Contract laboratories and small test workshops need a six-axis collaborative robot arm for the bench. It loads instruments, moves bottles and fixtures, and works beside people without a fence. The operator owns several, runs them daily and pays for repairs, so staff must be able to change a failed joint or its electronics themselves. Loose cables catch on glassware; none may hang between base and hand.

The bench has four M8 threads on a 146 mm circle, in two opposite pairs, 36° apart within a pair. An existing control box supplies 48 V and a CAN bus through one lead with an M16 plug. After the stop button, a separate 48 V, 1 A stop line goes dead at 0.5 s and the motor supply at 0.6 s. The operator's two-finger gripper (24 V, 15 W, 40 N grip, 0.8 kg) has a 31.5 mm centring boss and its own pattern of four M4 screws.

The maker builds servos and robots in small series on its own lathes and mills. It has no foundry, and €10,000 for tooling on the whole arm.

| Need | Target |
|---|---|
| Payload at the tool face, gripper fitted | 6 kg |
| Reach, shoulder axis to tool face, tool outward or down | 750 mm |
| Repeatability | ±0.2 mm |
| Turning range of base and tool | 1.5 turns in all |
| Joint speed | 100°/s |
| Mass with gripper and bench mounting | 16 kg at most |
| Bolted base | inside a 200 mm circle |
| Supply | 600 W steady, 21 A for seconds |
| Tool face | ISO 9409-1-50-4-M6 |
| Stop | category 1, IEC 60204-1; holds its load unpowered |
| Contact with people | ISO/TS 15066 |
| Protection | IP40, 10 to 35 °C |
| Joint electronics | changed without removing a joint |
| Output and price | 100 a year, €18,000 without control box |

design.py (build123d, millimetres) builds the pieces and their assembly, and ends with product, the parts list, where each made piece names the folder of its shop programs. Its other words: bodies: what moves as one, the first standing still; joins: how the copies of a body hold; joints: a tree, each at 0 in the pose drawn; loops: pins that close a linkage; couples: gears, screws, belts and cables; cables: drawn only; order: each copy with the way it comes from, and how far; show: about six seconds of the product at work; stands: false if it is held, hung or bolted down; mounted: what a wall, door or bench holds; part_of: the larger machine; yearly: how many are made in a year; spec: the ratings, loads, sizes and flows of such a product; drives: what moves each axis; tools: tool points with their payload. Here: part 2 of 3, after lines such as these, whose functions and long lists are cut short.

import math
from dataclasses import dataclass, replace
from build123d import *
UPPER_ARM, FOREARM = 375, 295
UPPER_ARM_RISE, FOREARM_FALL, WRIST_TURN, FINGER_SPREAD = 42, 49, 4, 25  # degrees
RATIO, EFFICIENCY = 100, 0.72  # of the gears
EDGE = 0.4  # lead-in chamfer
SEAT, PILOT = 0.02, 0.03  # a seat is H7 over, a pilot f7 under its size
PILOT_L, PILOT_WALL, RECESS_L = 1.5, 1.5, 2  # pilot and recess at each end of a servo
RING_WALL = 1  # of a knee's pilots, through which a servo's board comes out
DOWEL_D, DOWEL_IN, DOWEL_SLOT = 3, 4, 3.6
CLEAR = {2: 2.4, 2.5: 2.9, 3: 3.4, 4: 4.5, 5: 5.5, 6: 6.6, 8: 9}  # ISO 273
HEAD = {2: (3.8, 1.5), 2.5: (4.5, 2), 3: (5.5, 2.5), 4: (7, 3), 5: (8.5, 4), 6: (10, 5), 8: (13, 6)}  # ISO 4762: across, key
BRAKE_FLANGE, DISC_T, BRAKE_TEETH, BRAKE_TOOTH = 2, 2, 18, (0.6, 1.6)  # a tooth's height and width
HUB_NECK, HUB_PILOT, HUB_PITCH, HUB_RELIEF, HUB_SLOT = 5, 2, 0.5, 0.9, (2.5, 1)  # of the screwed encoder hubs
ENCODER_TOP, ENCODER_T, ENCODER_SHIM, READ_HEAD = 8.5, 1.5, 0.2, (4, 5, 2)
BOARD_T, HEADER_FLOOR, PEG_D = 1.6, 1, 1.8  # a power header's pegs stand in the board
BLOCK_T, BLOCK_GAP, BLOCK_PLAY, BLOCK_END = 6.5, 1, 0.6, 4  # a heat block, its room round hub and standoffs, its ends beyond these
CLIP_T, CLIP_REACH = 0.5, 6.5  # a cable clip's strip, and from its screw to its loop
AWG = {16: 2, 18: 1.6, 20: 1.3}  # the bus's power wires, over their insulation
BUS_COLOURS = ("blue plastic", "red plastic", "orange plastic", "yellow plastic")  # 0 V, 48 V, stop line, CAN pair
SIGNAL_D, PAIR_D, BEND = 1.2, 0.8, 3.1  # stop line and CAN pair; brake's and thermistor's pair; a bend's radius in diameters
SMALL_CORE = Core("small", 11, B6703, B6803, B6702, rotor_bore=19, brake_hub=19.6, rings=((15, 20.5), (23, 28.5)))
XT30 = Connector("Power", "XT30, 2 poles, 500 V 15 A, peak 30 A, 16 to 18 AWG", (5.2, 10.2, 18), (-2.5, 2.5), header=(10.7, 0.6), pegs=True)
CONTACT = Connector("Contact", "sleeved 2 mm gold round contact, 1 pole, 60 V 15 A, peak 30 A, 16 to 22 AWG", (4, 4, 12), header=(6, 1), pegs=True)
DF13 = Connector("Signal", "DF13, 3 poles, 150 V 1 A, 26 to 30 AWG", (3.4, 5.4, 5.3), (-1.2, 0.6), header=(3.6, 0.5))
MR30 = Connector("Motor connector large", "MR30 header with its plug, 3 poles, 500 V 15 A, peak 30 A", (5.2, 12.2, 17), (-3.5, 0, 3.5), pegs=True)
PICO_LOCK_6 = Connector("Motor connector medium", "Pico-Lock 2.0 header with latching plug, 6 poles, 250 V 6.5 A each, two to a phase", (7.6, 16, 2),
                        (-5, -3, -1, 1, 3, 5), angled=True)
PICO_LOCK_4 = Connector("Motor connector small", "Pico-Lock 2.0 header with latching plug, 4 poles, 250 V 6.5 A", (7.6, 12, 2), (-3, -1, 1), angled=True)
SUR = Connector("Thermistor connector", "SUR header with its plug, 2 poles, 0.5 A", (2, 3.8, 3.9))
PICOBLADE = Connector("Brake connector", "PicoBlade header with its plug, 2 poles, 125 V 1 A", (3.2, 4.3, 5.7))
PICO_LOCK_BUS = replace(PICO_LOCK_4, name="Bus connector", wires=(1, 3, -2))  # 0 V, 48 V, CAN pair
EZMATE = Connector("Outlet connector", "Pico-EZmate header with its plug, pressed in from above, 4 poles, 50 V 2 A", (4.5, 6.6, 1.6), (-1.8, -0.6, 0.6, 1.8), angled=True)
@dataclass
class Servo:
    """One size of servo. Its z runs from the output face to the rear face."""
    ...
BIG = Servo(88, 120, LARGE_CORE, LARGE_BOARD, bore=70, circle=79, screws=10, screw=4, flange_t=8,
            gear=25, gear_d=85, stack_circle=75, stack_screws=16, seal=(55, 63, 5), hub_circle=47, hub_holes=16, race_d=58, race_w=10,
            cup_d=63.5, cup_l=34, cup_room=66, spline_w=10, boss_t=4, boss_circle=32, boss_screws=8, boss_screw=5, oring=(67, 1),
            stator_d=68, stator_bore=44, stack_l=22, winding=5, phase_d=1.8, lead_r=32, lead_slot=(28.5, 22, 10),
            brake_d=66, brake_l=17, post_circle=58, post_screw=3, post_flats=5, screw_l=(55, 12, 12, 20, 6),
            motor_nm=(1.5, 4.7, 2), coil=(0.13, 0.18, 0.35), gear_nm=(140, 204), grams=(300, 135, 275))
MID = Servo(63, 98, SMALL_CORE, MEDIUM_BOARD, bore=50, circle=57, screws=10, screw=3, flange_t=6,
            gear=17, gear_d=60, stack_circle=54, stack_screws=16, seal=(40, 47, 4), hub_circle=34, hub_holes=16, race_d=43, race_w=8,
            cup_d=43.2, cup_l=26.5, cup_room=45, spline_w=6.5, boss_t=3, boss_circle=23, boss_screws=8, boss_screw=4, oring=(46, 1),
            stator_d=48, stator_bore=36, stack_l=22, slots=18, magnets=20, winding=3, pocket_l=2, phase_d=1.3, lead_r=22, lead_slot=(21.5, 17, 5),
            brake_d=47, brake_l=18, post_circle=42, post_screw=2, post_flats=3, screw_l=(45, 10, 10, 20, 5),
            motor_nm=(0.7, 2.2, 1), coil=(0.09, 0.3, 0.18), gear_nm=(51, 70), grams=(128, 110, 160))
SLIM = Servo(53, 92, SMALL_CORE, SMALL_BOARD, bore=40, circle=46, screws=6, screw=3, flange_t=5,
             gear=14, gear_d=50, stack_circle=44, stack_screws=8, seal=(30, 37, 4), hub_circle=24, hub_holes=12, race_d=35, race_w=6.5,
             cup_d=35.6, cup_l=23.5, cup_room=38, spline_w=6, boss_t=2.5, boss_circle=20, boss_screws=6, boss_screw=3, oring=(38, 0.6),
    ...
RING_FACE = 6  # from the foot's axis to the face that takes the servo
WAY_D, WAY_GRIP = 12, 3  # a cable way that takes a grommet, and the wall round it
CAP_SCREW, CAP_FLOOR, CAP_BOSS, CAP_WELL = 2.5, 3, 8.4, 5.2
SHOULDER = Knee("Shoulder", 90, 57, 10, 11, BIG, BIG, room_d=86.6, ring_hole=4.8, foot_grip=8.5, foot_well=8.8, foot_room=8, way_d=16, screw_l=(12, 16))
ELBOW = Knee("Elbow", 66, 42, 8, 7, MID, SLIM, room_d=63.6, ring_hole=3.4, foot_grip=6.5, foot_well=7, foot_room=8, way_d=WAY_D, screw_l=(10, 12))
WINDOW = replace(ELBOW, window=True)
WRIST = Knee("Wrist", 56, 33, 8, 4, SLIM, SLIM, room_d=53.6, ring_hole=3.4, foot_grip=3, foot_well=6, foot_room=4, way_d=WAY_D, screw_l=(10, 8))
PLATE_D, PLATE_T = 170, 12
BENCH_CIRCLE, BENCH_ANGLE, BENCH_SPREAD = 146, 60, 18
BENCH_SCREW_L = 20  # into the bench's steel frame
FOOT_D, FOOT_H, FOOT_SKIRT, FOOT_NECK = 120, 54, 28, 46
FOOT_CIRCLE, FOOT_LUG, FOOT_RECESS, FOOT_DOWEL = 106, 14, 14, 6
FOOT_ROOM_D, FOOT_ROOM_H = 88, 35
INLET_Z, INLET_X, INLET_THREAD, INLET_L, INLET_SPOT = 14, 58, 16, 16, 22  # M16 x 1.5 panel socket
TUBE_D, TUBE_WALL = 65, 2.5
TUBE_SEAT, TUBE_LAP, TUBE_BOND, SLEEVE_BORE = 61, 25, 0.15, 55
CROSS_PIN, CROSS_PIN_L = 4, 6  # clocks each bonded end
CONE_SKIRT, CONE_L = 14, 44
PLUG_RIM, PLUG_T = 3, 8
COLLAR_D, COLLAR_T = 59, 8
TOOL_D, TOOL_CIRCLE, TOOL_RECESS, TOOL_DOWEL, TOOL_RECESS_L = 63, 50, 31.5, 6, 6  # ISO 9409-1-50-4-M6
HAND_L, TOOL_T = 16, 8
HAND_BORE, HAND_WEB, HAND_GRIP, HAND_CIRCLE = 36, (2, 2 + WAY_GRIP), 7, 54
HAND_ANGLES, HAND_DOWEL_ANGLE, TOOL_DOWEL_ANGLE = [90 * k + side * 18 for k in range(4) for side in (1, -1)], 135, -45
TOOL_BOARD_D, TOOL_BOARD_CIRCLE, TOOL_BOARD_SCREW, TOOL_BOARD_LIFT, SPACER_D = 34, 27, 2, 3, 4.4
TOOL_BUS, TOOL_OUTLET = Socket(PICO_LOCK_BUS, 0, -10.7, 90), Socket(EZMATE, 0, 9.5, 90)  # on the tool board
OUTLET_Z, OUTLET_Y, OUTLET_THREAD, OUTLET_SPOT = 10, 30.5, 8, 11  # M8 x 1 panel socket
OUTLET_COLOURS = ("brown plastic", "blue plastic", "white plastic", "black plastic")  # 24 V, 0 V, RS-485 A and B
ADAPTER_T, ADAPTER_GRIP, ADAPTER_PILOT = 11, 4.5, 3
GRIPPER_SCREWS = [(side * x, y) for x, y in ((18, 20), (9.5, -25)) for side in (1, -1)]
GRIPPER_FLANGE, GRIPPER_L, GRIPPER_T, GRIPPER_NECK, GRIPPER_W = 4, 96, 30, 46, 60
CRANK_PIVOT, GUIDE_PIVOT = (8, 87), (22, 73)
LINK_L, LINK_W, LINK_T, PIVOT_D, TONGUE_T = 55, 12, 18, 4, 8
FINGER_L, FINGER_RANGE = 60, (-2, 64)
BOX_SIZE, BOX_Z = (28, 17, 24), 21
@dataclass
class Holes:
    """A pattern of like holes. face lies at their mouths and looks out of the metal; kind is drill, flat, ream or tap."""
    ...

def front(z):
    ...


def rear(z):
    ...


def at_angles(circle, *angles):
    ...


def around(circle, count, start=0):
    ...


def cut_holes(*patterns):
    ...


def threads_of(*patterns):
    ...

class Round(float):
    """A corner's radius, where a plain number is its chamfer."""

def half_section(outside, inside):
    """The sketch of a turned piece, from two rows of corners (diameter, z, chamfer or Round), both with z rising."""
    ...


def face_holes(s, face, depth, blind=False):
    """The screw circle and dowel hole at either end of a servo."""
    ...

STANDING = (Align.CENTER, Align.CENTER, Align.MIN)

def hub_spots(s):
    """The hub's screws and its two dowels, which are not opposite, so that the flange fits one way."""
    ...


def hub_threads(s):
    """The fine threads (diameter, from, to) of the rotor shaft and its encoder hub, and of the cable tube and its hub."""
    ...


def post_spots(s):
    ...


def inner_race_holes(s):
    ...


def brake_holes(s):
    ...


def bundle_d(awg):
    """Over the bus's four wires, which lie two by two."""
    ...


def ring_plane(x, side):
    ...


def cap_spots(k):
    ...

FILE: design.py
# ================================================================ base
def bench_plate_holes():
    bench = at_angles(BENCH_CIRCLE, *(BENCH_ANGLE + turn + side * BENCH_SPREAD for turn in (0, 180) for side in (1, -1)))
    return [Holes("bench screws", "drill", CLEAR[8], PLATE_T, rear(PLATE_T), bench),
            Holes("foot screws", "tap", 8, PLATE_T, rear(PLATE_T), around(FOOT_CIRCLE, 4, 45)),
            Holes("dowels", "ream", FOOT_DOWEL - SEAT, PLATE_T, rear(PLATE_T), around(FOOT_CIRCLE, 2, 90))]


def bench_plate_section():
    return half_section([(PLATE_D, 0, EDGE), (PLATE_D, PLATE_T, 1)], [(0, 0), (0, PLATE_T)])


def make_bench_plate():
    with BuildPart() as plate:
        revolve(bench_plate_section(), Axis.Z)
        cut_holes(*bench_plate_holes())
    return plate.part


def foot_section():
    pilot, bore, z1 = BIG.bore - PILOT, BIG.bore - 2 * PILOT_WALL, FOOT_H + PILOT_L
    return half_section(
        [(FOOT_D, 0, EDGE), (FOOT_D, FOOT_SKIRT, Round(12)), (BIG.d, FOOT_NECK, Round(8)), (BIG.d, FOOT_H, EDGE), (pilot, FOOT_H), (pilot, z1, EDGE)],
        [(FOOT_ROOM_D, 0, EDGE), (FOOT_ROOM_D, FOOT_ROOM_H), (bore, FOOT_ROOM_H, EDGE), (bore, z1, EDGE)])


INLET = Plane((INLET_X, 0, INLET_Z), x_dir=(0, 1, 0), z_dir=(1, 0, 0))


def foot_holes():
    return [Holes("servo screws", "drill", CLEAR[BIG.screw], FOOT_H - FOOT_ROOM_H, rear(FOOT_H), around(BIG.circle, BIG.screws, 90)),
            Holes("servo dowel", "ream", DOWEL_D - SEAT, DOWEL_IN, rear(FOOT_H), at_angles(BIG.circle, 0), blind=True),
            Holes("foot screws", "drill", CLEAR[8], FOOT_LUG, front(0), around(FOOT_CIRCLE, 4, 45)),
            Holes("dowels", "ream", FOOT_DOWEL + SEAT, 7, front(0), around(FOOT_CIRCLE, 2, 90), blind=True),
            Holes("socket face", "flat", INLET_SPOT, FOOT_D / 2 - INLET_X, INLET.offset(FOOT_D / 2 - INLET_X), [(0, 0)], blind=True),
            Holes("socket", "tap", INLET_THREAD, INLET_X - FOOT_ROOM_D / 2 + 1, INLET, [(0, 0)], fine=1.5)]


def make_foot():
    with BuildPart() as foot:
        revolve(foot_section(), Axis.Z)
        with BuildSketch(rear(FOOT_LUG)):  # bolt recesses
            with PolarLocations(FOOT_CIRCLE / 2 + FOOT_RECESS, 4, 45):
                SlotCenterToCenter(2 * FOOT_RECESS, FOOT_RECESS)
        extrude(amount=FOOT_H, mode=Mode.SUBTRACT)
        cut_holes(*foot_holes())
    return foot.part


def make_panel_socket(thread, inner_l, flats, nose_l):
    """A round socket: its thread goes into the wall toward -z, and a plug screws onto its nose."""
    with BuildPart() as socket:
        with BuildSketch():
            RegularPolygon(flats / 2, 6, major_radius=False)
        extrude(amount=3)
        with Locations((0, 0, -inner_l)):
            Cylinder(thread / 2, inner_l + 3 + nose_l, align=STANDING)
    return socket.part


def make_supply_plug():
    with BuildPart() as plug:
        revolve(half_section([(22, 0, 1), (22, 16, 1), (19, 16), (19, 44), (14, 50), (14, 60, 1)], [(INLET_THREAD, 0), (INLET_THREAD, 10), (0, 10), (0, 60)]), Axis.Z)
        with Locations(rear(2)), PolarLocations(11.4, 12):  # grip flutes
            Cylinder(1, 12, align=STANDING, mode=Mode.SUBTRACT)
    return plug.part


# ================================================================ arm tubes and their ends
def cross_pin_holes(d, bore, fit, *heights):
    """Through the wall of a tube or of the end that is bonded into it."""
    face = Plane((d / 2, 0, 0), x_dir=(0, 0, 1), z_dir=(1, 0, 0))
    return Holes("cross pin", "ream", CROSS_PIN + fit, (d - bore) / 2 + 0.5, face, [(z, 0) for z in heights])


def spigot_pin_hole(shoulder):
    return cross_pin_holes(TUBE_SEAT - TUBE_BOND, SLEEVE_BORE, -SEAT, shoulder + TUBE_LAP / 2)


def arm_cone_section():
    spigot, bore, z1 = TUBE_SEAT - TUBE_BOND, BIG.bore + SEAT, CONE_L + TUBE_LAP
    return half_section(
        [(BIG.d, 0, EDGE), (BIG.d, CONE_SKIRT, Round(4)), (TUBE_D, CONE_L - 6, Round(20)), (TUBE_D, CONE_L), (spigot, CONE_L), (spigot, z1, 1)],
        [(bore, 0, EDGE), (bore, CONE_SKIRT + 2), (SLEEVE_BORE, CONE_L - 8), (SLEEVE_BORE, z1, EDGE)])


def arm_cone_holes():
    return [*face_holes(BIG, front(0), 9, blind=True), spigot_pin_hole(CONE_L)]


def make_arm_cone():
    with BuildPart() as cone:
        revolve(arm_cone_section(), Axis.Z)
        cut_holes(*arm_cone_holes())
    return cone.part


def arm_tube_section(length):
    bore, lap = TUBE_D - 2 * TUBE_WALL, TUBE_LAP + 1
    return half_section([(TUBE_D, 0), (TUBE_D, length)],
                        [(TUBE_SEAT, 0, EDGE), (TUBE_SEAT, lap), (bore, lap + 1), (bore, length - lap - 1), (TUBE_SEAT, length - lap), (TUBE_SEAT, length, EDGE)])


def arm_tube_holes(length):
    return cross_pin_holes(TUBE_D, TUBE_SEAT, SEAT, TUBE_LAP / 2, length - TUBE_LAP / 2)


def make_arm_tube(length):
    with BuildPart() as tube:
        revolve(arm_tube_section(length), Axis.Z)
        cut_holes(arm_tube_holes(length))
    return tube.part


def tube_plug_section():
    spigot, bore, z1 = TUBE_SEAT - TUBE_BOND, ELBOW.foot.bore + SEAT, PLUG_RIM + TUBE_LAP
    return half_section([(TUBE_D, 0, EDGE), (TUBE_D, PLUG_RIM), (spigot, PLUG_RIM), (spigot, z1, 1)],
                        [(bore, 0, EDGE), (bore, PLUG_T, EDGE), (SLEEVE_BORE, PLUG_T), (SLEEVE_BORE, z1, EDGE)])


def tube_plug_holes():
    return [*face_holes(ELBOW.foot, front(0), PLUG_T), spigot_pin_hole(PLUG_RIM)]


def make_tube_plug():
    with BuildPart() as plug:
        revolve(tube_plug_section(), Axis.Z)
        cut_holes(*tube_plug_holes())
    return plug.part


def wrist_collar_section():
    pilot, bore, z1 = SLIM.bore - PILOT, SLIM.bore - 2 * RING_WALL, COLLAR_T + PILOT_L
    return half_section([(COLLAR_D, 0, EDGE), (COLLAR_D, COLLAR_T, (COLLAR_D - SLIM.d) / 2), (pilot, COLLAR_T), (pilot, z1, EDGE)],
                        [(SLIM.bore + SEAT, 0, EDGE), (SLIM.bore + SEAT, RECESS_L), (bore, RECESS_L), (bore, z1, 0.3)])


def wrist_collar_holes():
    return [Holes("link screws", "drill", CLEAR[SLIM.screw], COLLAR_T, front(0), around(SLIM.circle, SLIM.screws)), face_holes(SLIM, front(0), COLLAR_T)[1]]


def make_wrist_collar():
    with BuildPart() as collar:
        revolve(wrist_collar_section(), Axis.Z)
        cut_holes(*wrist_collar_holes())
    return collar.part


# ================================================================ hand
OUTLET = Plane((0, OUTLET_Y, OUTLET_Z), x_dir=(0, 0, -1), z_dir=(0, 1, 0))


def tool_housing_section():
    pilot, room = SLIM.bore - PILOT, SLIM.bore - 2 * PILOT_WALL
    return half_section(
        [(pilot, -PILOT_L, EDGE), (pilot, 0), (TOOL_D, 0, 4), (TOOL_D, HAND_L, EDGE)],
        [(room, -PILOT_L), (room, HAND_WEB[0]), (WAY_D, HAND_WEB[0], EDGE), (WAY_D, HAND_WEB[1], EDGE), (HAND_BORE, HAND_WEB[1]), (HAND_BORE, HAND_L, EDGE)])


def tool_board_spots():
    return around(TOOL_BOARD_CIRCLE, 4, 45)


def tool_housing_holes():
    spots, sunk = around(SLIM.circle, SLIM.screws), TOOL_D / 2 - OUTLET_Y
    return [Holes("servo screw heads", "flat", 6, HAND_L - HAND_GRIP, rear(HAND_L), spots, blind=True),
            Holes("servo screws", "drill", CLEAR[SLIM.screw], HAND_GRIP, front(0), spots),
            Holes("dowel", "ream", DOWEL_D - SEAT, DOWEL_IN, front(0), at_angles(SLIM.circle, 270), blind=True),
            Holes("flange screws", "tap", 3, 7, rear(HAND_L), at_angles(HAND_CIRCLE, *HAND_ANGLES), blind=True),
            Holes("flange dowel", "ream", DOWEL_D - SEAT, DOWEL_IN, rear(HAND_L), at_angles(HAND_CIRCLE, HAND_DOWEL_ANGLE), blind=True),
            Holes("board screws", "tap", TOOL_BOARD_SCREW, HAND_WEB[1] - HAND_WEB[0], front(HAND_WEB[0]), tool_board_spots()),
            Holes("socket face", "flat", OUTLET_SPOT, sunk, OUTLET.offset(sunk), [(0, 0)], blind=True),
            Holes("socket", "tap", OUTLET_THREAD, OUTLET_Y - HAND_BORE / 2 + 0.5, OUTLET, [(0, 0)], fine=1)]


def make_tool_housing():
    with BuildPart() as housing:
        revolve(tool_housing_section(), Axis.Z)
        cut_holes(*tool_housing_holes())
    return housing.part


def tool_flange_section():
    pilot, floor = HAND_BORE - PILOT, TOOL_T - TOOL_RECESS_L
    return half_section([(pilot, -PILOT_L, EDGE), (pilot, 0), (TOOL_D, 0, EDGE), (TOOL_D, TOOL_T, EDGE)],
                        [(0, -PILOT_L), (0, floor), (TOOL_RECESS, floor), (TOOL_RECESS, TOOL_T, EDGE)])


def tool_flange_holes():
    spots = at_angles(HAND_CIRCLE, *HAND_ANGLES)
    return [Holes("flange screws", "drill", CLEAR[3], TOOL_T, rear(TOOL_T), spots),
            Holes("flange screw heads", "flat", 6, 3.5, rear(TOOL_T), spots, blind=True),
            Holes("flange dowel", "ream", DOWEL_D + SEAT, TOOL_T, rear(TOOL_T), at_angles(HAND_CIRCLE, HAND_DOWEL_ANGLE)),
            Holes("tool screws", "tap", 6, TOOL_T, rear(TOOL_T), around(TOOL_CIRCLE, 4)),
            Holes("tool dowel", "ream", TOOL_DOWEL + SEAT, TOOL_T, rear(TOOL_T), at_angles(TOOL_CIRCLE, TOOL_DOWEL_ANGLE))]


def make_tool_flange():
    with BuildPart() as flange:
        revolve(tool_flange_section(), Axis.Z)
        cut_holes(*tool_flange_holes())
    return flange.part


def gripper_adapter_section():
    pilot = TOOL_RECESS - PILOT
    return half_section([(pilot, -ADAPTER_PILOT, EDGE), (pilot, 0), (TOOL_D, 0, EDGE), (TOOL_D, ADAPTER_T, EDGE)],
                        [(25, -ADAPTER_PILOT, EDGE), (25, 2), (TOOL_RECESS, 2), (TOOL_RECESS, ADAPTER_T, EDGE)])


def gripper_adapter_holes():
    spots, face = around(TOOL_CIRCLE, 4), rear(ADAPTER_T)
    return [Holes("tool screws", "drill", CLEAR[6], ADAPTER_T, face, spots),
            Holes("tool screw heads", "flat", 10.5, ADAPTER_T - ADAPTER_GRIP, face, spots, blind=True),
            Holes("gripper screws", "tap", 4, ADAPTER_T, face, GRIPPER_SCREWS),
            Holes("dowel", "ream", TOOL_DOWEL - SEAT, ADAPTER_T, face, at_angles(TOOL_CIRCLE, TOOL_DOWEL_ANGLE))]


def make_gripper_adapter():
    with BuildPart() as adapter:
        revolve(gripper_adapter_section(), Axis.Z)
        cut_holes(*gripper_adapter_holes())
    return adapter.part


def tool_board_outline():
    with BuildSketch() as outline:
        Circle(TOOL_BOARD_D / 2)
        Circle(SMALL_CORE.tube_bore / 2, mode=Mode.SUBTRACT)
    return outline.sketch


def make_tool_board():
    with BuildPart() as board:
        extrude(tool_board_outline(), BOARD_T)
        cut_holes(Holes("screws", "drill", TOOL_BOARD_SCREW + 0.2, BOARD_T, rear(BOARD_T), tool_board_spots()))
    return board.part


def make_tool_plug():
    with BuildPart() as plug:
        revolve(half_section([(10, 0, 0.5), (10, 8, 0.5), (9, 8), (9, 20, Round(2))], [(OUTLET_THREAD, 0), (OUTLET_THREAD, 5), (0, 5), (0, 20)]), Axis.Z)
        with Locations(Plane((0, 0, 14), z_dir=(1, 0, 0))):
            Cone(3.8, 2.8, 16, align=STANDING)
    return plug.part


def make_gripper_body():
    neck, wide, z_slot = GRIPPER_NECK / 2, GRIPPER_W / 2, GUIDE_PIVOT[1] - LINK_W / 2 - 2
    with BuildPart() as body:
        with BuildSketch(Plane.XZ) as outline:
            with BuildLine():
                Polyline((0, 0), (neck, 0), (neck, 32), (wide, 50), (wide, GUIDE_PIVOT[1] + 4), (CRANK_PIVOT[0] + 4, GRIPPER_L), (0, GRIPPER_L))
                mirror(about=Plane.YZ)
            make_face()
            fillet([v for v in outline.vertices() if v.Y > 1 and abs(v.X) > 1], 8)
        extrude(amount=GRIPPER_T / 2, both=True)
        fillet([e for e in body.edges() if abs(e.center().Y) > GRIPPER_T / 2 - 0.1 and e.center().Z > 1], 3)
        Cylinder(TOOL_D / 2, GRIPPER_FLANGE, align=STANDING)
        revolve(half_section([(TOOL_RECESS - PILOT, -ADAPTER_PILOT, EDGE), (TOOL_RECESS - PILOT, 0)], [(0, -ADAPTER_PILOT), (0, 0)]), Axis.Z)
        cut_holes(Holes("screws", "drill", CLEAR[4], GRIPPER_FLANGE, rear(GRIPPER_FLANGE), GRIPPER_SCREWS))
        with Locations((0, 0, z_slot)):
            Box(2 * GRIPPER_W, LINK_T + 0.2, GRIPPER_L, align=STANDING, mode=Mode.SUBTRACT)
        with Locations(Plane.XZ), Locations(*[(side * x, z) for x, z in (CRANK_PIVOT, GUIDE_PIVOT) for side in (1, -1)]):
            Cylinder(PIVOT_D / 2, GRIPPER_T + 1)
    return body.part


def make_gripper_link(hub_d):
    """Along z from its pivot in the gripper's body; the far end is forked."""
    with BuildPart() as link:
        with BuildSketch(Plane.XZ):
            SlotCenterPoint((0, LINK_L / 2), (0, LINK_L), LINK_W)
            Circle(hub_d / 2)
            with Locations((0, 0), (0, LINK_L)):
                Circle(PIVOT_D / 2 + 0.04, mode=Mode.SUBTRACT)
        extrude(amount=LINK_T / 2, both=True)
        with Locations((0, 0, LINK_L)):
            Box(2 * LINK_W, TONGUE_T + 0.2, 3 * LINK_W, mode=Mode.SUBTRACT)
    return link.part


def make_gripper_finger():
    heel = (GUIDE_PIVOT[0] - CRANK_PIVOT[0], GUIDE_PIVOT[1] - CRANK_PIVOT[1])
    with BuildPart() as finger:
        with Locations((0, 0, LINK_W / 2 + 1)):
            Box(LINK_W, LINK_T, FINGER_L - LINK_W / 2 - 1, align=STANDING)
        chamfer(finger.edges().group_by(Axis.Z)[-1].sort_by(Axis.X)[-1], 4)
        with BuildSketch(Plane.XZ):
            SlotCenterPoint((heel[0] / 2, heel[1] / 2), heel, LINK_W - 1)
            Polygon((-4, 0), (heel[0] + 4, heel[1] + 2), (4, 22), (-4, 22), align=None)
        extrude(amount=TONGUE_T / 2, both=True)
        with Locations(Plane.XZ), Locations((0, 0), heel):
            Cylinder(PIVOT_D / 2, LINK_T + 1)
    return finger.part


def make_interface_box():
    with BuildPart() as box:
        Box(*BOX_SIZE, align=(Align.CENTER, Align.MIN, Align.CENTER))
        fillet(box.edges().filter_by(lambda e: e.center().Y > 1), 5)
    return box.part


# ================================================================ standard parts
def make_screw(d, length):
    """ISO 4762."""
    across, key = HEAD[d]
    with BuildPart() as screw:
        revolve(half_section([(d, -length, 0.12 * d), (d, 0), (across, 0), (across, d, 0.1 * d)], [(0, -length), (0, d)]), Axis.Z)
        with BuildSketch(rear(d)):
            RegularPolygon(key / 2, 6, major_radius=False)
        extrude(amount=-0.55 * d, mode=Mode.SUBTRACT)
    return screw.part


def make_bench_screw():
    """ISO 7380 M8."""
    with BuildPart() as screw:
        with BuildSketch(Plane.XZ):
            with BuildLine():
                Polyline((3.2, 4.4), (0, 4.4), (0, -BENCH_SCREW_L), (4, -BENCH_SCREW_L), (4, 0), (7, 0), (7, 0.7))
                RadiusArc((7, 0.7), (3.2, 4.4), -7.7)
            make_face()
        revolve(axis=Axis.Z)
        with BuildSketch(rear(4.4)):
            RegularPolygon(2.5, 6, major_radius=False)
        extrude(amount=-2.6, mode=Mode.SUBTRACT)
    return screw.part


def make_dowel(d, length):
    """ISO 2338."""
    with BuildPart() as pin:
        Cylinder(d / 2, length, align=STANDING)
        chamfer(pin.edges().filter_by(GeomType.CIRCLE), 0.1 * d)
    return pin.part


# ================================================================ the frames of knees and servos
def way(frame, local):
    """A direction of that frame."""
    return spot(frame, *local) - frame.position


def spot(frame, x, y, z):
    return (frame * Pos(x, y, z)).position


def ring_face(knee):
    return knee * ring_plane(RING_FACE, 1).location


def foot_face(knee, k):
    return knee * front(-k.h).location


def seated(face, s):
    """The frame of a servo whose rear stands on that face."""
    return face * front(s.length).location


UP, AHEAD, ACROSS, FLIP = Vector(0, 0, 1), Vector(0, -1, 0), Vector(-1, 0, 0), Rot(0, 180, 0)
UPPER_WAY = AHEAD.rotate(Axis.X, -UPPER_ARM_RISE)
FORE_WAY = AHEAD.rotate(Axis.X, FOREARM_FALL)
TOOL_WAY = AHEAD.rotate(Axis.Z, -WRIST_TURN)

PLATE = Plane(UP * (BENCH_SCREW_L - PLATE_T), -AHEAD, UP).location
FOOT = PLATE * Pos(0, 0, PLATE_T)
KNEE_1 = Plane(FOOT.position + UP * (FOOT_H + BIG.length + SHOULDER.h), -ACROSS, UP).location
KNEE_2 = Plane(spot(KNEE_1, BIG.length + 2 * RING_FACE, 0, 0), ACROSS, -UPPER_WAY).location
KNEE_3 = Plane(KNEE_2.position + UPPER_WAY * UPPER_ARM, ACROSS, UPPER_WAY).location
KNEE_4 = Plane(spot(KNEE_3, MID.length + 2 * RING_FACE, 0, 0), -ACROSS, -FORE_WAY).location
KNEE_5 = Plane(KNEE_4.position + FORE_WAY * FOREARM, -ACROSS, FORE_WAY).location
KNEE_6 = Plane(spot(KNEE_5, MID.length + 2 * RING_FACE, 0, 0), ACROSS, UP).location
KNEE_7 = Plane(KNEE_6.position - UP * (ELBOW.h + COLLAR_T + SLIM.length + WRIST.h), TOOL_WAY, -UP).location
HAND = Plane(spot(KNEE_7, RING_FACE + SLIM.length, 0, 0), UP.cross(TOOL_WAY), TOOL_WAY).location
TOOL_BOARD_TOP = HAND * Pos(0, 0, HAND_WEB[1] + TOOL_BOARD_LIFT + BOARD_T)
TOOL = HAND * Pos(0, 0, HAND_L + TOOL_T)
GRIPPER = TOOL * Pos(0, 0, ADAPTER_T)


@dataclass
class Drive:
    """One axis: its servo, the frames of that servo's housing and output, and the links that it joins."""

    name: str
    servo: Servo
    fixed: Location
    output: Location
    on: str
    moves: str
    travel: float  # each way from the arm standing straight up
    posed: float  # as it stands here; the controller limits the travel
    speed: float
    awg: int  # of the bus from here to the next axis
    clip: tuple = ()  # grips the bus that arrives: its post's angle, the standoffs under it, and the way that its loop points
    port: int = 0  # at which the bus arrives

    def __post_init__(self):
        s = self.servo
        self.top = self.fixed * Pos(0, 0, s.z_plugs)
        self.inlet, self.outlet = ([end for socket in s.board.ports[k] for end in socket.ends] for k in (self.port, 1 - self.port))
        self.tower = []  # the places of those standoffs and of the clip
        if self.clip:
            angle, count, turn = self.clip
            self.tower = [self.top * Pos(*at_angles(s.post_circle, angle)[0], k * s.post_l) * Rot(0, 0, turn) for k in range(count + 1)]


AXES = [
    Drive("base", BIG, seated(FOOT * Pos(0, 0, FOOT_H) * Rot(0, 0, -90), BIG), foot_face(KNEE_1, SHOULDER), "stand", "shoulder link", 360, 0, 120, awg=16),
    Drive("shoulder", BIG, seated(ring_face(KNEE_1), BIG), ring_face(KNEE_2), "shoulder link", "upper arm", 360, UPPER_ARM_RISE - 90, 120,
          awg=18, clip=(180, 1, 0)),
    Drive("elbow", MID, seated(ring_face(KNEE_3), MID), ring_face(KNEE_4), "upper arm", "forearm", 160, UPPER_ARM_RISE + FOREARM_FALL, 180, awg=18),
    Drive("wrist 1", MID, seated(ring_face(KNEE_5), MID), ring_face(KNEE_6), "forearm", "first wrist link", 360, FOREARM_FALL - 90, 180, awg=20),
    Drive("wrist 2", SLIM, seated(foot_face(KNEE_6, WINDOW) * Pos(0, 0, COLLAR_T), SLIM), foot_face(KNEE_7, WRIST),
          "first wrist link", "second wrist link", 360, -WRIST_TURN, 180, awg=20, clip=(180, 2, 270)),
    Drive("wrist 3", SLIM, seated(ring_face(KNEE_7), SLIM), HAND * Rot(180, 0, 0), "second wrist link", "hand", 360, 0, 180,
          awg=20, clip=(60, 1, 270), port=1)]

# ================================================================ where each copy goes, and in which order
places, bodies, fasteners, headers, brakes = {}, {"stand": []}, {}, {}, {}
joins, joints, couples, loops, drives, cables = [], [], [], [], [], []


def put(piece, body, place):
    places.setdefault(piece, []).append(place)
    copy = f"{piece}-{len(places[piece])}"
    bodies.setdefault(body, []).append(copy)
    return copy


def step(copies, frame, side=1, travel=60):
    """These copies come in along z of that frame, from its plus or its minus side."""
    return {"put": [copies] if isinstance(copies, str) else copies, "from": way(frame, (0, 0, side)), "travel": travel}


def group(name, first, *steps):
    return {"group": name, "steps": [{"put": [first] if isinstance(first, str) else first}, *steps]}


def screw_in(d, length, body, face, spots):
    """Screws of class 12.9 whose heads bear on that face, set with medium threadlocker."""
    name = f"Screw M{d}x{length}"
    fasteners[name] = {"bought": f"ISO4762 M{d}x{length}", "finish": "blackened steel"}
    return step([put(name, body, face * Pos(x, y)) for x, y in spots], face, 1, length + 50)


def dowel_in(holder, body, face, spots, d=DOWEL_D, length=2 * DOWEL_IN, depth=DOWEL_IN):
    name = f"Dowel {d}x{length}"
    fasteners[name] = {"bought": f"ISO2338 {d}x{length}"}
    pins = [put(name, body, face * Pos(x, y, -depth)) for x, y in spots]
    joins.extend([pin, holder, "press"] for pin in pins)
    return step(pins, face, 1, 50)


def put_bearing(b, inner_body, outer_body, place):
    return [put(f"Bearing {b.name} inner", inner_body, place), put(f"Bearing {b.name} outer", outer_body, place)]

def build_motor(a, housing, shaft, fast):
    """Each bearing is pressed on by its inner ring, with the shaft's other end on the anvil; both outer rings slide in.
    The housing's skirt, one bore, is shrunk onto shield, circular spline and gear housing alike."""
    s, c, f = a.servo, a.servo.core, a.fixed
    stator, shield, rotor = put(f"Stator {s.d}", a.on, f), put(f"Bearing shield {s.d}", a.on, f), put(f"Rotor {s.d}", fast, f)
    floating, locating = (put_bearing(b, fast, a.on, f * Pos(0, 0, z)) for b, z in ((c.front, s.z_front), (c.rear, s.z_rear)))
    wave = put(f"Wave spring {c.name}", a.on, f * Pos(0, 0, s.z_wave))
    joins.extend([[stator, housing, "glue"], [rotor, shaft, "glue"], [floating[0], shaft, "press"], [locating[0], shaft, "press"], [shield, housing, "press"]])
    drives.append({"joint": a.name, "by": [stator, rotor], "rated": s.torque[0], "peak": s.torque[1], "speed": a.speed, "brake": True})
    return [step(stator, f, -1), group(f"{a.name} shaft", shaft, step(rotor, f, -1), step(floating, f, -1)), step(f"@{a.name} shaft", f, -1, 100),
            group(f"{a.name} shield", shield, step(wave, f)), step(f"@{a.name} shield", f, -1), step(locating, f)]


def build_gear(a, skirt, shaft, fast):
    """The output bearing carries cable tube and flexspline; the flange comes off by its own screws and bares those of the stack.
    The cam's seat and the flexspline's boss are clocked, to 0.02, before the gear goes in on two guide studs."""
    s, f, out = a.servo, a.fixed, a.output
    (stack_l, boss_l, hub_l, _, _), (hub_screws, hub_dowels) = s.screw_l, hub_spots(s)
    housing, outer_race, spline = (put(f"{name} {s.d}", a.on, f) for name in ("Gear housing", "Output bearing outer", "Circular spline"))
    flange, tube, liner, inner_race, shim, cup = (
        put(f"{name} {s.d}", a.moves, out) for name in ("Output flange", "Cable tube", "Tube liner", "Output bearing inner", "Friction shim", "Flexspline"))
    cam, seal = put(f"Wave generator {s.d}", fast, f), put(f"Output seal {s.d}", a.on, f * Pos(0, 0, s.z_gear))
    orings = [put(f"O-ring {s.d}", a.on, f * Pos(0, 0, z + s.cord_room / 2)) for z in (s.z_race + s.race_w, s.z_spline - s.cord_room, s.z_shield)]
    joins.extend([*pair, "press"] for pair in ((cam, shaft), (spline, skirt), (housing, skirt), (outer_race, housing), (tube, inner_race), (cup, tube),
                                               (seal, outer_race)))
    joins.append([liner, flange, "glue"])
    couples.append({"follows": fast, "drive": a.name, "ratio": -RATIO, "between": [cam, cup], "unit": True})
    return [step(orings[2], f, -1), step(cam, f, -1),
            group(f"{a.name} gear", [inner_race, outer_race], step(seal, f, -1), dowel_in(inner_race, a.moves, out * front(s.z_gear).location, hub_dowels),
                  step(tube, f, -1, s.z_top), step(shim, f, 1, s.z_top), step(cup, f, 1, s.z_top),
                  screw_in(s.boss_screw, boss_l, a.moves, out * Pos(0, 0, s.z_cup + s.boss_t), inner_race_holes(s)[1].spots) | {"travel": s.z_top},
                  *(step(part, f, 1, s.z_top) for part in (orings[0], housing, orings[1], spline))), step(f"@{a.name} gear", f, -1, s.z_top),
            screw_in(s.screw, stack_l, a.on, f * front(s.z_race).location, around(s.stack_circle, s.stack_screws)),
            step(flange, f, -1), screw_in(s.screw, hub_l, a.moves, out * front(RECESS_L).location, hub_screws), step(liner, f, -1, s.z_top)]


def build_brake(a, shaft, fast):
    s, f, heads = a.servo, a.fixed, brake_holes(a.servo)[1]
    hub = put(f"Brake hub {s.d}", fast, f * Pos(0, 0, s.z_brake))
    brake = [put(f"Brake {s.d}", a.on, f), put(f"Brake disc {s.d}", fast, f * Pos(0, 0, s.z_brake + BRAKE_FLANGE + 0.1))]
    joins.append([hub, shaft, "glue"])
    brakes[a.name] = brake[0]
    return [step(hub, f), step(brake, f), screw_in(s.post_screw, s.screw_l[3], a.on, f * Pos(0, 0, s.z_encoder - heads.depth), heads.spots)]


def build_encoders(a, fast):
    """The cable tube runs in a bearing right under its ring; the shim is chosen to set that ring's air gap."""
    s, c, f, out = a.servo, a.servo.core, a.fixed, a.output
    shift = Pos(0, 0, s.z_top - (SLIM if c is SMALL_CORE else BIG).z_top)  # the middle servo has the slim one's hubs
    motor_hub, output_hub = put(f"Motor encoder hub {c.name}", fast, f * shift), put(f"Output encoder hub {c.name}", a.moves, out * shift)
    motor_ring = put(f"Motor encoder ring {c.name}", fast, f * Pos(0, 0, s.z_rings))
    output_ring = put(f"Output encoder ring {c.name}", a.moves, out * Pos(0, 0, s.z_rings))
    steady = put_bearing(c.steady, a.moves, fast, f * Pos(0, 0, s.z_steady))
    joins.extend([[motor_ring, motor_hub, "glue"], [steady[1], motor_hub, "glue"], [output_ring, output_hub, "glue"]])
    return [group(f"{a.name} motor encoder", motor_hub, step(steady, f), step(motor_ring, f)), step(f"@{a.name} motor encoder", f),
            group(f"{a.name} output encoder", output_hub, step(output_ring, f),
                  step(put(f"Encoder shim {c.name}", a.moves, out * Pos(0, 0, s.z_rings - ENCODER_SHIM)), f, -1)), step(f"@{a.name} output encoder", f)]


def head_places(s):
    """The read heads of output and motor, on the board."""
    return [Rot(0, 0, angle) * Pos(sum(ring) / 4, 0) for angle, ring in zip(s.board.head_angles, s.core.rings)]


def header_name(c):
    return f"{c.name} header" if c.header else c.name


def build_heat_block(a):
    s, f = a.servo, a.fixed
    block = put(f"Heat block {s.d}", a.on, f * Pos(0, 0, s.z_encoder))
    pads = [put(f"Thermal pad {s.d}", a.on, f * Pos(0, 0, s.z_encoder + BLOCK_T) * Rot(0, 0, angle)) for angle in s.pad_angles]
    joins.extend([[block, brakes[a.name], "glue"], *([pad, block, "glue"] for pad in pads)])
    return [step(piece, f) for piece in (block, *pads)]


def build_board(a):
    """Where a cable clip will stand, standoffs hold the board in place of a screw."""
    s, f, under = a.servo, a.fixed, a.fixed * Pos(0, 0, a.servo.z_board)
    board, standoff = put(f"Drive board {s.board.name}", a.on, under), f"Standoff {s.core.name}"
    heads = [put("Encoder read head", a.on, under * place) for place in head_places(s)]
    headers[a.name] = [put(header_name(socket.kind), a.on, a.top * socket.place) for socket in s.board.sockets]
    joins.extend([part, board, "solder"] for part in heads + headers[a.name])
    screws = [post for post in post_spots(s) if post not in at_angles(s.post_circle, *a.clip[:1])]
    return [step([put(standoff, a.on, f * Pos(x, y, s.z_encoder)) for x, y in post_spots(s)], f), *build_heat_block(a),
            group(f"{a.name} board", board, step(heads, f, -1), step(headers[a.name], f)), step(f"@{a.name} board", f),
            screw_in(s.post_screw, s.screw_l[4], a.on, a.top, screws), *(step(put(standoff, a.on, place), f) for place in a.tower[:-1])]


def grommet_in(hole, awg, body, place, side=1):
    name = f"Cable grommet {hole}x{bundle_d(awg)}"
    fasteners[name] = {"bought": f"slit strain relief grommet for a bundle of {bundle_d(awg)}, hole {hole}", "finish": "black rubber", "material": "rubber NBR"}
    return step(put(name, body, place), place, side)


def thread_bus(a):
    """With the axis at mid travel, the finished lead to the next axis goes through the cable tube, plug by plug, and is gripped in the board."""
    return grommet_in(a.servo.core.tube_bore, a.awg, a.on, a.fixed * Pos(0, 0, a.servo.z_board))


def plug_bus(a):
    """Both leads are plugged into this board, and the one that arrives is clipped."""
    s, plugs = a.servo, []
    for socket, header in zip(s.board.sockets, headers[a.name]):
        if socket.kind.header:
            plugs.append(put(f"{socket.kind.name} plug", a.on, a.top * socket.place))
            joins.append([plugs[-1], header, "press"])
    steps = [step(plugs, a.top)]
    for place in a.tower[-1:]:
        steps += [step(put(f"Cable clip {s.core.name}", a.on, place), place), screw_in(s.post_screw, s.screw_l[4], a.on, place * Pos(0, 0, 2 * CLIP_T), [(0, 0)])]
    return steps


def build_servo(a):
    """One servo, built aside."""
    s, f, fast = a.servo, a.fixed, f"{a.name} rotor"
    housing, shaft = put(f"Motor housing {s.d}", a.on, f), put(f"Rotor shaft {s.d}", fast, f)
    hinge = {"type": "hinge", "on": a.on, "axis": way(f, (0, 0, 1))}
    joints.append({"name": a.name, "moves": a.moves, "at": spot(f, 0, 0, s.z_race), "range": [-a.travel - a.posed, a.travel - a.posed], **hinge})
    joints.append({"name": fast, "moves": fast, "at": spot(f, 0, 0, s.z_stack), **hinge})
    return group(f"{a.name} servo", housing, *build_motor(a, housing, shaft, fast), *build_gear(a, housing, shaft, fast), *build_brake(a, shaft, fast),
                 *build_encoders(a, fast), *build_board(a))


def way_mouth(k, frame):
    return frame * Pos(k.way_x, 0, k.foot_room - k.h)


def build_knee(name, k, frame, body, extra, bush):
    """A knee with its two dowels, built aside; a bush lines its cable way if the bus twists there."""
    knee = put(k.title, body, frame)
    bushes = [put(f"Cable bush {k.way_d}", body, way_mouth(k, frame))] if bush else []
    joins.extend([copy, knee, "snap"] for copy in bushes)
    return group(name, knee, *(step(copy, frame, -1) for copy in bushes), dowel_in(knee, body, ring_face(frame), at_angles(k.ring.circle, 90)),
                 dowel_in(knee, body, foot_face(frame, k), at_angles(k.foot.circle, 90), length=2 * DOWEL_IN + extra))


def foot_screws(k, frame, body, extra=0):
    return screw_in(k.foot.screw, k.screw_l[1] + extra, body, frame * Pos(0, 0, k.foot_grip - k.h), around(k.foot.circle, k.foot.screws))


def ring_screws(k, frame, body):
    return screw_in(k.ring.screw, k.screw_l[0], body, frame * ring_plane(k.back + k.ring_well, -1).location, around(k.ring.circle, k.ring.screws))


def knee_on(name, k, frame, body, extra=0, bush=True):
    return [build_knee(name, k, frame, body, extra, bush), step(f"@{name}", frame), foot_screws(k, frame, body, extra)]


def servo_on(a, k, frame):
    return [build_servo(a), step(f"@{a.name} servo", ring_face(frame)), ring_screws(k, frame, a.on)]


def cap_on(k, frame, body):
    face = frame * ring_plane(k.back - CAP_FLOOR, -1).location
    return [step(put(f"{k.name} cap", body, frame), face), screw_in(CAP_SCREW, 8, body, face, cap_spots(k))]


def bond_in(piece, shoulder, tube, body, face):
    """The cross pin goes in while the glue is wet, and sets the link's two axes parallel."""
    fitting, hole = put(piece, body, face), spigot_pin_hole(shoulder)
    joins.append([fitting, tube, "glue"])
    return [step(fitting, face, -1), dowel_in(fitting, body, face * hole.face.location, hole.spots, CROSS_PIN, CROSS_PIN_L)]


def build_stand():
    plate, foot, inlet = put("Bench plate", "stand", PLATE), put("Base foot", "stand", FOOT), FOOT * INLET.location
    bench, bolts, dowels = (holes.spots for holes in bench_plate_holes())
    return [{"put": [plate]}, step([put("Bench screw", "stand", FOOT * Pos(x, y)) for x, y in bench], FOOT),
            dowel_in(plate, "stand", FOOT, dowels, FOOT_DOWEL, 16, 10),
            group("column", foot, step(put("Supply socket", "stand", inlet), inlet),
                  dowel_in(foot, "stand", FOOT * Pos(0, 0, FOOT_H), foot_holes()[1].spots), build_servo(AXES[0]), step("@base servo", FOOT),
                  screw_in(BIG.screw, 25, "stand", FOOT * front(FOOT_ROOM_H).location, foot_holes()[0].spots), thread_bus(AXES[0]), *plug_bus(AXES[0])),
            step("@column", FOOT), screw_in(8, 25, "stand", FOOT * Pos(0, 0, FOOT_LUG), bolts),
            step(put("Supply plug", "stand", inlet * Pos(0, 0, 5)), inlet)]


def build_arm():
    _, shoulder, elbow, wrist_1, wrist_2, wrist_3 = AXES
    root, fore_root, neck = foot_face(KNEE_2, SHOULDER), foot_face(KNEE_4, ELBOW), foot_face(KNEE_6, WINDOW)
    upper = put("Upper arm tube", elbow.on, root * Pos(0, 0, CONE_L))
    fore = put("Forearm tube", wrist_1.on, fore_root * Pos(0, 0, PLUG_RIM))
    return [
        *knee_on("knee 1", SHOULDER, KNEE_1, shoulder.on), *servo_on(shoulder, SHOULDER, KNEE_1), thread_bus(shoulder), *plug_bus(shoulder),
        group("upper link", upper, *bond_in("Arm cone", CONE_L, upper, elbow.on, root),
              *bond_in("Tube plug", PLUG_RIM, upper, elbow.on, foot_face(KNEE_3, ELBOW)),
              *knee_on("knee 2", SHOULDER, KNEE_2, elbow.on), *knee_on("knee 3", ELBOW, KNEE_3, elbow.on, bush=False)),
        step("@upper link", shoulder.output, -1), ring_screws(SHOULDER, KNEE_2, elbow.on), grommet_in(WAY_D, shoulder.awg, elbow.on, way_mouth(ELBOW, KNEE_3)),
        *servo_on(elbow, ELBOW, KNEE_3), thread_bus(elbow), *plug_bus(elbow),
        group("fore link", fore, *bond_in("Tube plug", PLUG_RIM, fore, wrist_1.on, fore_root),
              *bond_in("Tube plug", PLUG_RIM, fore, wrist_1.on, foot_face(KNEE_5, ELBOW)),
              *knee_on("knee 4", ELBOW, KNEE_4, wrist_1.on), *knee_on("knee 5", ELBOW, KNEE_5, wrist_1.on, bush=False)),
        step("@fore link", elbow.output, -1), ring_screws(ELBOW, KNEE_4, wrist_1.on), grommet_in(WAY_D, elbow.awg, wrist_1.on, way_mouth(ELBOW, KNEE_5)),
        *servo_on(wrist_1, ELBOW, KNEE_5), thread_bus(wrist_1), *plug_bus(wrist_1),
        group("wrist link", put("Wrist collar", wrist_2.on, neck), build_servo(wrist_2), step("@wrist 2 servo", neck), thread_bus(wrist_2),
              *knee_on("knee 6", WINDOW, KNEE_6, wrist_2.on, COLLAR_T, bush=False)),
        step("@wrist link", wrist_1.output, -1), ring_screws(WINDOW, KNEE_6, wrist_2.on), *plug_bus(wrist_2),
        *knee_on("knee 7", WRIST, KNEE_7, wrist_3.on), *servo_on(wrist_3, WRIST, KNEE_7),
        *cap_on(SHOULDER, KNEE_1, shoulder.on), *cap_on(SHOULDER, KNEE_2, elbow.on), *cap_on(ELBOW, KNEE_3, elbow.on),
        *cap_on(ELBOW, KNEE_4, wrist_1.on), *cap_on(ELBOW, KNEE_5, wrist_1.on), *cap_on(WINDOW, KNEE_6, wrist_2.on)]


def build_gripper():
    """The bought gripper: each finger stays parallel on a crank and a guide link, and the cranks are geared together."""
    body, cranks, copies = put("Gripper body", "hand", GRIPPER), [], []
    swing = Rot(0, FINGER_SPREAD, 0)
    for side, turn in (("left", 0), ("right", 180)):
        half = GRIPPER * Rot(0, 0, turn)
        crank, guide = (half * Pos(x, 0, z) * swing for x, z in (CRANK_PIVOT, GUIDE_PIVOT))
        finger, hinge = crank * Pos(0, 0, LINK_L) * swing.inverse(), {"type": "hinge", "axis": way(half, (0, 1, 0))}
        cranks.append(put("Gripper crank", f"{side} crank", crank))
        copies += [put("Gripper guide link", f"{side} guide", guide), put("Gripper finger", f"{side} finger", finger)]
        driven = {"name": "grip", "range": [end - FINGER_SPREAD for end in FINGER_RANGE]} if side == "left" else {"name": "right crank"}
        joints.extend([{**driven, "on": "hand", "moves": f"{side} crank", "at": crank.position, **hinge},
                       {"name": f"{side} guide", "on": "hand", "moves": f"{side} guide", "at": guide.position, **hinge},
                       {"name": f"{side} finger", "on": f"{side} crank", "moves": f"{side} finger", "at": finger.position, **hinge}])
        loops.append({"between": [f"{side} finger", f"{side} guide"], "at": spot(guide, 0, 0, LINK_L), "axis": hinge["axis"]})
    couples.append({"follows": "right crank", "drive": "grip", "ratio": 1, "between": cranks[::-1], "unit": True})
    drives.append({"joint": "grip", "by": [body, cranks[0]], "rated": 4.4, "peak": 5, "speed": 60, "brake": True})
    return [body, *cranks, *copies, put("Gripper interface box", "hand", GRIPPER * Pos(0, GRIPPER_T / 2, BOX_Z))]


def build_tool_board():
    """Built aside; its soldered spacers lead the converter's heat into the housing."""
    board = put("Tool board", "hand", TOOL_BOARD_TOP * Pos(0, 0, -BOARD_T))
    spacers = [put("Board spacer", "hand", HAND * Pos(x, y, HAND_WEB[1])) for x, y in tool_board_spots()]
    sockets = [put(socket.kind.name, "hand", TOOL_BOARD_TOP * socket.place) for socket in (TOOL_BUS, TOOL_OUTLET)]
    joins.extend([part, board, "solder"] for part in spacers + sockets)
    return group("tool board", board, step(spacers, HAND, -1), step(sockets, HAND))


def build_hand():
    """The tool board's lead comes with the tool housing; its small plugs go back through the last servo."""
    wrist_3 = AXES[5]
    housing, adapter, outlet = put("Tool housing", "hand", HAND), put("Gripper adapter", "hand", TOOL), HAND * OUTLET.location
    return [
        group("tool housing", housing, dowel_in(housing, "hand", wrist_3.output, at_angles(SLIM.circle, 90)),
              dowel_in(housing, "hand", HAND * Pos(0, 0, HAND_L), at_angles(HAND_CIRCLE, HAND_DOWEL_ANGLE)),
              build_tool_board(), step("@tool board", HAND), screw_in(TOOL_BOARD_SCREW, 8, "hand", TOOL_BOARD_TOP, tool_board_spots()),
              grommet_in(WAY_D, wrist_3.awg, "hand", HAND * Pos(0, 0, HAND_WEB[0]), -1), step(put("Tool socket", "hand", outlet), outlet)),
        step("@tool housing", HAND), screw_in(SLIM.screw, 12, "hand", HAND * Pos(0, 0, HAND_GRIP), around(SLIM.circle, SLIM.screws)),
        thread_bus(wrist_3), *plug_bus(wrist_3), *cap_on(WRIST, KNEE_7, wrist_3.on),
        step(put("Tool flange", "hand", HAND * Pos(0, 0, HAND_L)), HAND),
        screw_in(3, 10, "hand", TOOL * Pos(0, 0, -tool_flange_holes()[1].depth), tool_flange_holes()[1].spots),
        group("adapter", adapter, dowel_in(adapter, "hand", TOOL * FLIP, at_angles(TOOL_CIRCLE, 180 - TOOL_DOWEL_ANGLE), TOOL_DOWEL, 16, 10)),
        step("@adapter", TOOL), screw_in(6, 12, "hand", TOOL * Pos(0, 0, ADAPTER_GRIP), around(TOOL_CIRCLE, 4)),
        step(build_gripper(), TOOL), screw_in(4, 12, "hand", GRIPPER * Pos(0, 0, GRIPPER_FLANGE), GRIPPER_SCREWS),
        step(put("Tool plug", "hand", outlet * Pos(0, 0, 4)), outlet)]


order = [*build_stand(), *build_arm(), *build_hand()]


# ================================================================ wiring
def lay(d, finish, corners):
    """A wire along corners (body, point), each rounded to the bend radius."""
    runs = [(b[1] - a[1]).normalized() for a, b in zip(corners, corners[1:])]
    through = [[*corners[0], runs[0]]]
    for (body, point), before, after in zip(corners[1:], runs, runs[1:]):
        reach = max(BEND * d * math.tan(math.radians(before.get_angle(after)) / 2), 1)
        through += [[body, point - before * reach, before], [body, point + after * reach, after]]
    cables.append({"d": d, "finish": finish, "through": [*through, [*corners[-1], runs[-1]]]})


def wire_d(awg, k):
    return AWG[awg] if k < 2 else SIGNAL_D


def in_frame(frame, body, *points):
    return [(body, spot(frame, *point)) for point in points]


def on_board(a, *points):
    return in_frame(a.top, a.on, *points)


def beside(stations, offset, twists):
    """The corners of the wire that starts at that offset from the bundle's middle; the bundle twists by twists on its first runs."""
    runs, corners = [(b[1] - a[1]).normalized() for a, b in zip(stations, stations[1:])], []
    for k, ((body, point), before, after) in enumerate(zip(stations, [runs[0], *runs], [*runs, runs[-1]])):
        offset, mitre = offset.rotate(Axis((0, 0, 0), before), sum(twists[k:k + 1])), (before + after).normalized()
        corners.append((body, point + offset - before * (offset.dot(mitre) / before.dot(mitre))))
        offset -= mitre * 2 * offset.dot(mitre)
    return corners


def into_plug(a, k, d, last):
    """One wire's own way from the end of the bundle over to its plug."""
    end, here = a.inlet[k], Plane(a.top).to_local_coords(last)
    above = end + (0, 0, (BEND + 0.1 + (k == 0)) * d)
    back = Vector(here.X - end.X, here.Y - end.Y).normalized() * 1.6 * BEND * d
    return on_board(a, *([above + back] if here.Z < above.Z else []), above, end)


def into_tool_board(k):
    """The stop line ends at the last brake; the other wires run on to the tool board."""
    ends = dict(zip((0, 1, 3), TOOL_BUS.ends))
    return in_frame(TOOL_BOARD_TOP, "hand", ends[k]) if k in ends else []


def lay_bus(a, to, onward, lie=0, peel=(0, 0, 0, 0), tiers=(0, 0, 1, 2), bend=()):
    """One section: from its plugs over into the board's grommet, in slack waves along the cable tube, and onward through its second grip.
    The bundle is untwisted at mid travel. lie: how it is turned in the grommet; peel: how far each wire runs on before it turns to its plug;
    tiers: how the wires lie over each other above the board; bend: the bundle's way to the grommet, where it can't go straight down."""
    s, waves, r = a.servo, 4, AWG[a.awg] / math.sqrt(2)
    over = [Vector(point) for point in bend] or [Vector()]
    stations = [*on_board(a, *over), *in_frame(a.fixed, a.on, (0, 0, s.z_rings))]
    for k in range(waves):
        z = s.z_rings + (k + 0.5) / waves * (s.z_collar - s.z_rings)
        stations += in_frame(a.fixed, a.on if k < waves / 2 else a.moves, (0, (-1) ** k * s.core.tube_bore / 5, z))
    minus, plus = (Vector(end.X - over[0].X, end.Y - over[0].Y) for end in a.outlet[:2])
    facing, hand = (minus + plus).normalized(), math.copysign(1, minus.cross(plus).Z)
    (body, last), ahead = onward[-1], (onward[-1][1] - onward[-2][1]).normalized()
    for k, (end, finish) in enumerate(zip(a.outlet, BUS_COLOURS)):
        d, start = wire_d(a.awg, k), facing.rotate(Axis.Z, lie + hand * (90 * k - 45)) * r
        crest, top = a.outlet[0].Z + (BEND + 0.1 + tiers[k]) * AWG[a.awg], over[0] + start
        corners = beside([*stations, *onward[:-1], (body, last + ahead * peel[k])], way(a.top, start), [0] * (len(over) + 1) + [-a.posed / waves] * waves)
        ending = into_plug(to, k, d, corners[-1][1]) if to else into_tool_board(k)
        if ending:
            lay(d, finish, [*on_board(a, end, (end.X, end.Y, crest), (top.X, top.Y, crest)), *corners[1:], *ending])


def through_the_foot(a, k, frame):
    return in_frame(frame, a.moves, (0, 0, -k.h - a.servo.z_collar), (k.way_x + 1, 0, k.foot_room - k.h))


def along_the_link(a, k, frame, to, next_k, next_frame):
    return [*in_frame(frame, a.moves, (RING_FACE + a.servo.z_collar, 0, 0), (k.way_x, 0, 0), (k.way_x, 0, -k.h)),
            *in_frame(way_mouth(next_k, next_frame), a.moves, (0, 0, -next_k.foot_room), (0, 0, 2 * WAY_GRIP)), *on_board(to, (-3, -21, 5))]


def through_the_clip(a, awg, before, after):
    return in_frame(a.tower[-1], a.on, *((CLIP_REACH, y, CLIP_T + bundle_d(awg) / 2) for y in (before, after)))


def lay_harness():
    base, shoulder, elbow, wrist_1, wrist_2, wrist_3 = AXES
    for k, ((x, y), end, finish) in enumerate(zip(around(6, 4, 75), base.inlet, BUS_COLOURS)):  # the supply socket's tails
        start = spot(FOOT * INLET.location, x, y, -INLET_L)
        lay(wire_d(base.awg, k), finish, [(base.on, start), *on_board(base, (end.X, end.Y, Plane(base.top).to_local_coords(start).Z), end)])
    lay_bus(base, shoulder, [*through_the_foot(base, SHOULDER, KNEE_1), *on_board(shoulder, (0, -38, 6)), *through_the_clip(shoulder, base.awg, -18, 9)],
            lie=45, peel=(1, 6, 0, 1))
    lay_bus(shoulder, elbow, along_the_link(shoulder, SHOULDER, KNEE_2, elbow, ELBOW, KNEE_3), peel=(0, 0, 0, 3))
    lay_bus(elbow, wrist_1, along_the_link(elbow, ELBOW, KNEE_4, wrist_1, ELBOW, KNEE_5), lie=60, peel=(0, 4, 0, 6))
    lay_bus(wrist_1, wrist_2, [*in_frame(KNEE_6, wrist_2.on, (RING_FACE + MID.z_collar, 0, 0), (-24, -CLIP_REACH, 0)),
                               *through_the_clip(wrist_2, wrist_1.awg, -7.5, 7.5)], peel=(3, 4, 1, 0))
    lay_bus(wrist_2, wrist_3, [*through_the_foot(wrist_2, WRIST, KNEE_7), *on_board(wrist_3, (0, -21, 8), (15.5, -6, 13)),
                               *through_the_clip(wrist_3, wrist_2.awg, 7.5, -4.5)],
            lie=165, peel=(0, 0, 0, 6), tiers=(0, 1, -1, -1), bend=[(WINDOW.window_x - 2, 0, 11), (WINDOW.window_x - 2, 0, 7.5), (0, 0, 3)])
    lay_bus(wrist_3, None, [*in_frame(HAND, "hand", (0, 0, -SLIM.z_collar)), *in_frame(TOOL_BOARD_TOP, "hand", (0, 0, TOOL_BUS.ends[0].Z))])
    for end, finish in zip(TOOL_OUTLET.ends, OUTLET_COLOURS):  # the tool socket's tails
        lay(PAIR_D, finish, [*in_frame(TOOL_BOARD_TOP, "hand", end), *in_frame(HAND, "hand", (end.X, OUTLET_Y - 10, OUTLET_Z))])
    y_plug, y_box, z_box = OUTLET_Y + 18, GRIPPER_T / 2 + BOX_SIZE[1], HAND_L + TOOL_T + ADAPTER_T + BOX_Z
    loop = [(0, y_plug, OUTLET_Z - 16), (0, y_plug, OUTLET_Z - 28), (21, y_plug - 3, OUTLET_Z - 28), (21, y_plug - 3, OUTLET_Z), (6, y_plug - 3, z_box - 8), (6, y_box, z_box - 8)]
    lay(3, "black rubber", [("hand", spot(HAND, *point)) for point in loop])  # the gripper's lead, in a loop above the hand


def lay_leads(a):
    """The phases and the thermistor's pair from the stator, and the brake's pair, each up to its socket."""
    s, b = a.servo, a.servo.board

    def over(d, finish, x, y, z, end, angled=False):
        crest = end.Z + (BEND + 0.1) * d
        corners = [(x, y, end.Z)] if angled else [(x, y, crest), (end.X, end.Y, crest)]
        lay(d, finish, on_board(a, (x, y, z - s.z_plugs), *corners, end))

    count, z_coil = len(b.motor.ends), s.z_stack_end + s.winding
    for k, end in enumerate(b.motor.ends):
        finish = ("grey plastic", "black plastic", "brown plastic")[3 * k // count]
        over(s.phase_d, finish, s.lead_r, (k - count / 2) * s.lead_pitch, z_coil, end, b.motor.kind.angled)
    over(PAIR_D, "white plastic", s.lead_r, count / 2 * s.lead_pitch, z_coil, *b.thermistor.ends)
    over(PAIR_D, "orange plastic", *at_angles(2 * b.brake_lead_r, b.brake.turn)[0], s.z_encoder, *b.brake.ends)


lay_harness()
for axis in AXES:
    lay_leads(axis)


# ================================================================ what each piece is
ALUMINIUM, BLACK, BRIGHT = "aluminium 6061-T6", "#1d1d21 anodised", "aluminium"  # black and clear anodising


def made(name, finish, material=ALUMINIUM, **more):
    return {name: {"folder": name.lower().replace(" ", "_"), "material": material, "finish": finish, **more}}


def bought(name, what, finish, material, **more):
    return {name: {"bought": what, "finish": finish, "material": material, **more}}


def thread(male, d, pitch, z0, z1):
    return {"male": male, "d": d, "pitch": pitch, "from": [0, 0, z0], "to": [0, 0, z1]}


def hub_thread(s, name):
    d, z0, z1 = hub_threads(s)[name]
    return [thread("hub" not in name, d, HUB_PITCH, z0, z1)]


def bearing_pieces(b):
    what = f"BEARING {b.name}" if b.name.startswith("68") else f"sealed ball bearing {b.name}-2RS, {b.bore} x {b.d} x {b.w}"
    return {f"Bearing {b.name} {ring}": {"bought": what, "finish": "steel", "material": "bearing steel 100Cr6"} for ring in ("inner", "outer")}


def servo_pieces(s):
    rated, peak, holding = s.motor_nm
    winding = "wound for {} N m per ampere crest, {} ohm and {} mH a phase".format(*s.coil)
    motor = f"frameless brushless motor {s.stator_d} x {s.stack_l}, 48 V, {rated} N m, peak {peak} N m, {winding}, {len(s.board.motor.ends)} leads, with thermistor"
    gear = f"strain wave reducer, high-torque cup component set, size {s.gear}, {RATIO}:1, bored {s.core.cup_bore:g}"
    bearing = f"crossed roller output bearing {s.core.shaft_bore} x {s.gear_d} for gear size {s.gear}, with seal seat and mounting holes"
    brake = f"spring-applied brake {s.brake_d} x {s.brake_l}, 48 V 5 W, {holding} N m"
    return {**made(f"Motor housing {s.d}", BLACK), **made(f"Gear housing {s.d}", BLACK), **made(f"Bearing shield {s.d}", BRIGHT),
            **made(f"Output flange {s.d}", BLACK, "aluminium 7075-T6"), **made(f"Cable tube {s.d}", BRIGHT, threads=hub_thread(s, "tube")),
            **made(f"Rotor shaft {s.d}", "stainless steel", "stainless steel 303", threads=hub_thread(s, "shaft")),
            **made(f"Drive board {s.board.name}", "green plastic", "FR4"),
            **made(f"Heat block {s.d}", BRIGHT), **made(f"Thermal pad {s.d}", "grey rubber", "silicone"),
            **bought(f"Stator {s.d}", motor, "copper", "electrical steel M270-35A", grams=s.grams[0]),
            **bought(f"Rotor {s.d}", motor, "nickel", "steel", grams=s.grams[1]),
            **bought(f"Circular spline {s.d}", gear, "blackened steel", "ductile iron"),
            **bought(f"Flexspline {s.d}", gear, "steel", "alloy steel 42CrMo4"),
            **bought(f"Friction shim {s.d}", f"diamond-coated friction shim for the flexspline of size {s.gear}", "nickel", "spring steel"),
            **bought(f"Wave generator {s.d}", gear, "steel", "bearing steel 100Cr6"),
            **bought(f"Output bearing inner {s.d}", bearing, "steel", "bearing steel 100Cr6", threads=threads_of(*inner_race_holes(s)[:2])),
            **bought(f"Output bearing outer {s.d}", bearing, "steel", "bearing steel 100Cr6"),
            **bought(f"Brake {s.d}", brake, "zinc steel", "steel", grams=s.grams[2], threads=threads_of(brake_holes(s)[0])),
            **bought(f"Brake disc {s.d}", brake, "blackened steel", "steel"),
            **bought(f"Brake hub {s.d}", f"hardened splined hub {s.core.brake_hub} x {s.z_neck - s.z_brake:g}, sold with its disc", "blackened steel", "steel C45"),
            **bought(f"Output seal {s.d}", "slim radial lip seal {} x {} x {}, NBR".format(*s.seal), "black rubber", "rubber NBR"),
            **bought(f"O-ring {s.d}", "ORING {}x{}".format(*s.oring), "black rubber", "rubber NBR"),
            **bought(f"Tube liner {s.d}", f"thin-wall nylon sleeve for a bore of {s.core.tube_bore}, cut to length and flared", "white plastic", "PA12")}


def connector_pieces():
    names = {c.name: c.what for c in (MR30, PICO_LOCK_6, PICO_LOCK_4, SUR, PICOBLADE, PICO_LOCK_BUS, EZMATE)}
    for c in (XT30, CONTACT, DF13):
        names |= {header_name(c): f"board header, {c.what}", f"{c.name} plug": f"cable plug, {c.what}"}
    return {name: {"bought": what, "finish": "white plastic", "material": "PA6"} for name, what in names.items()}
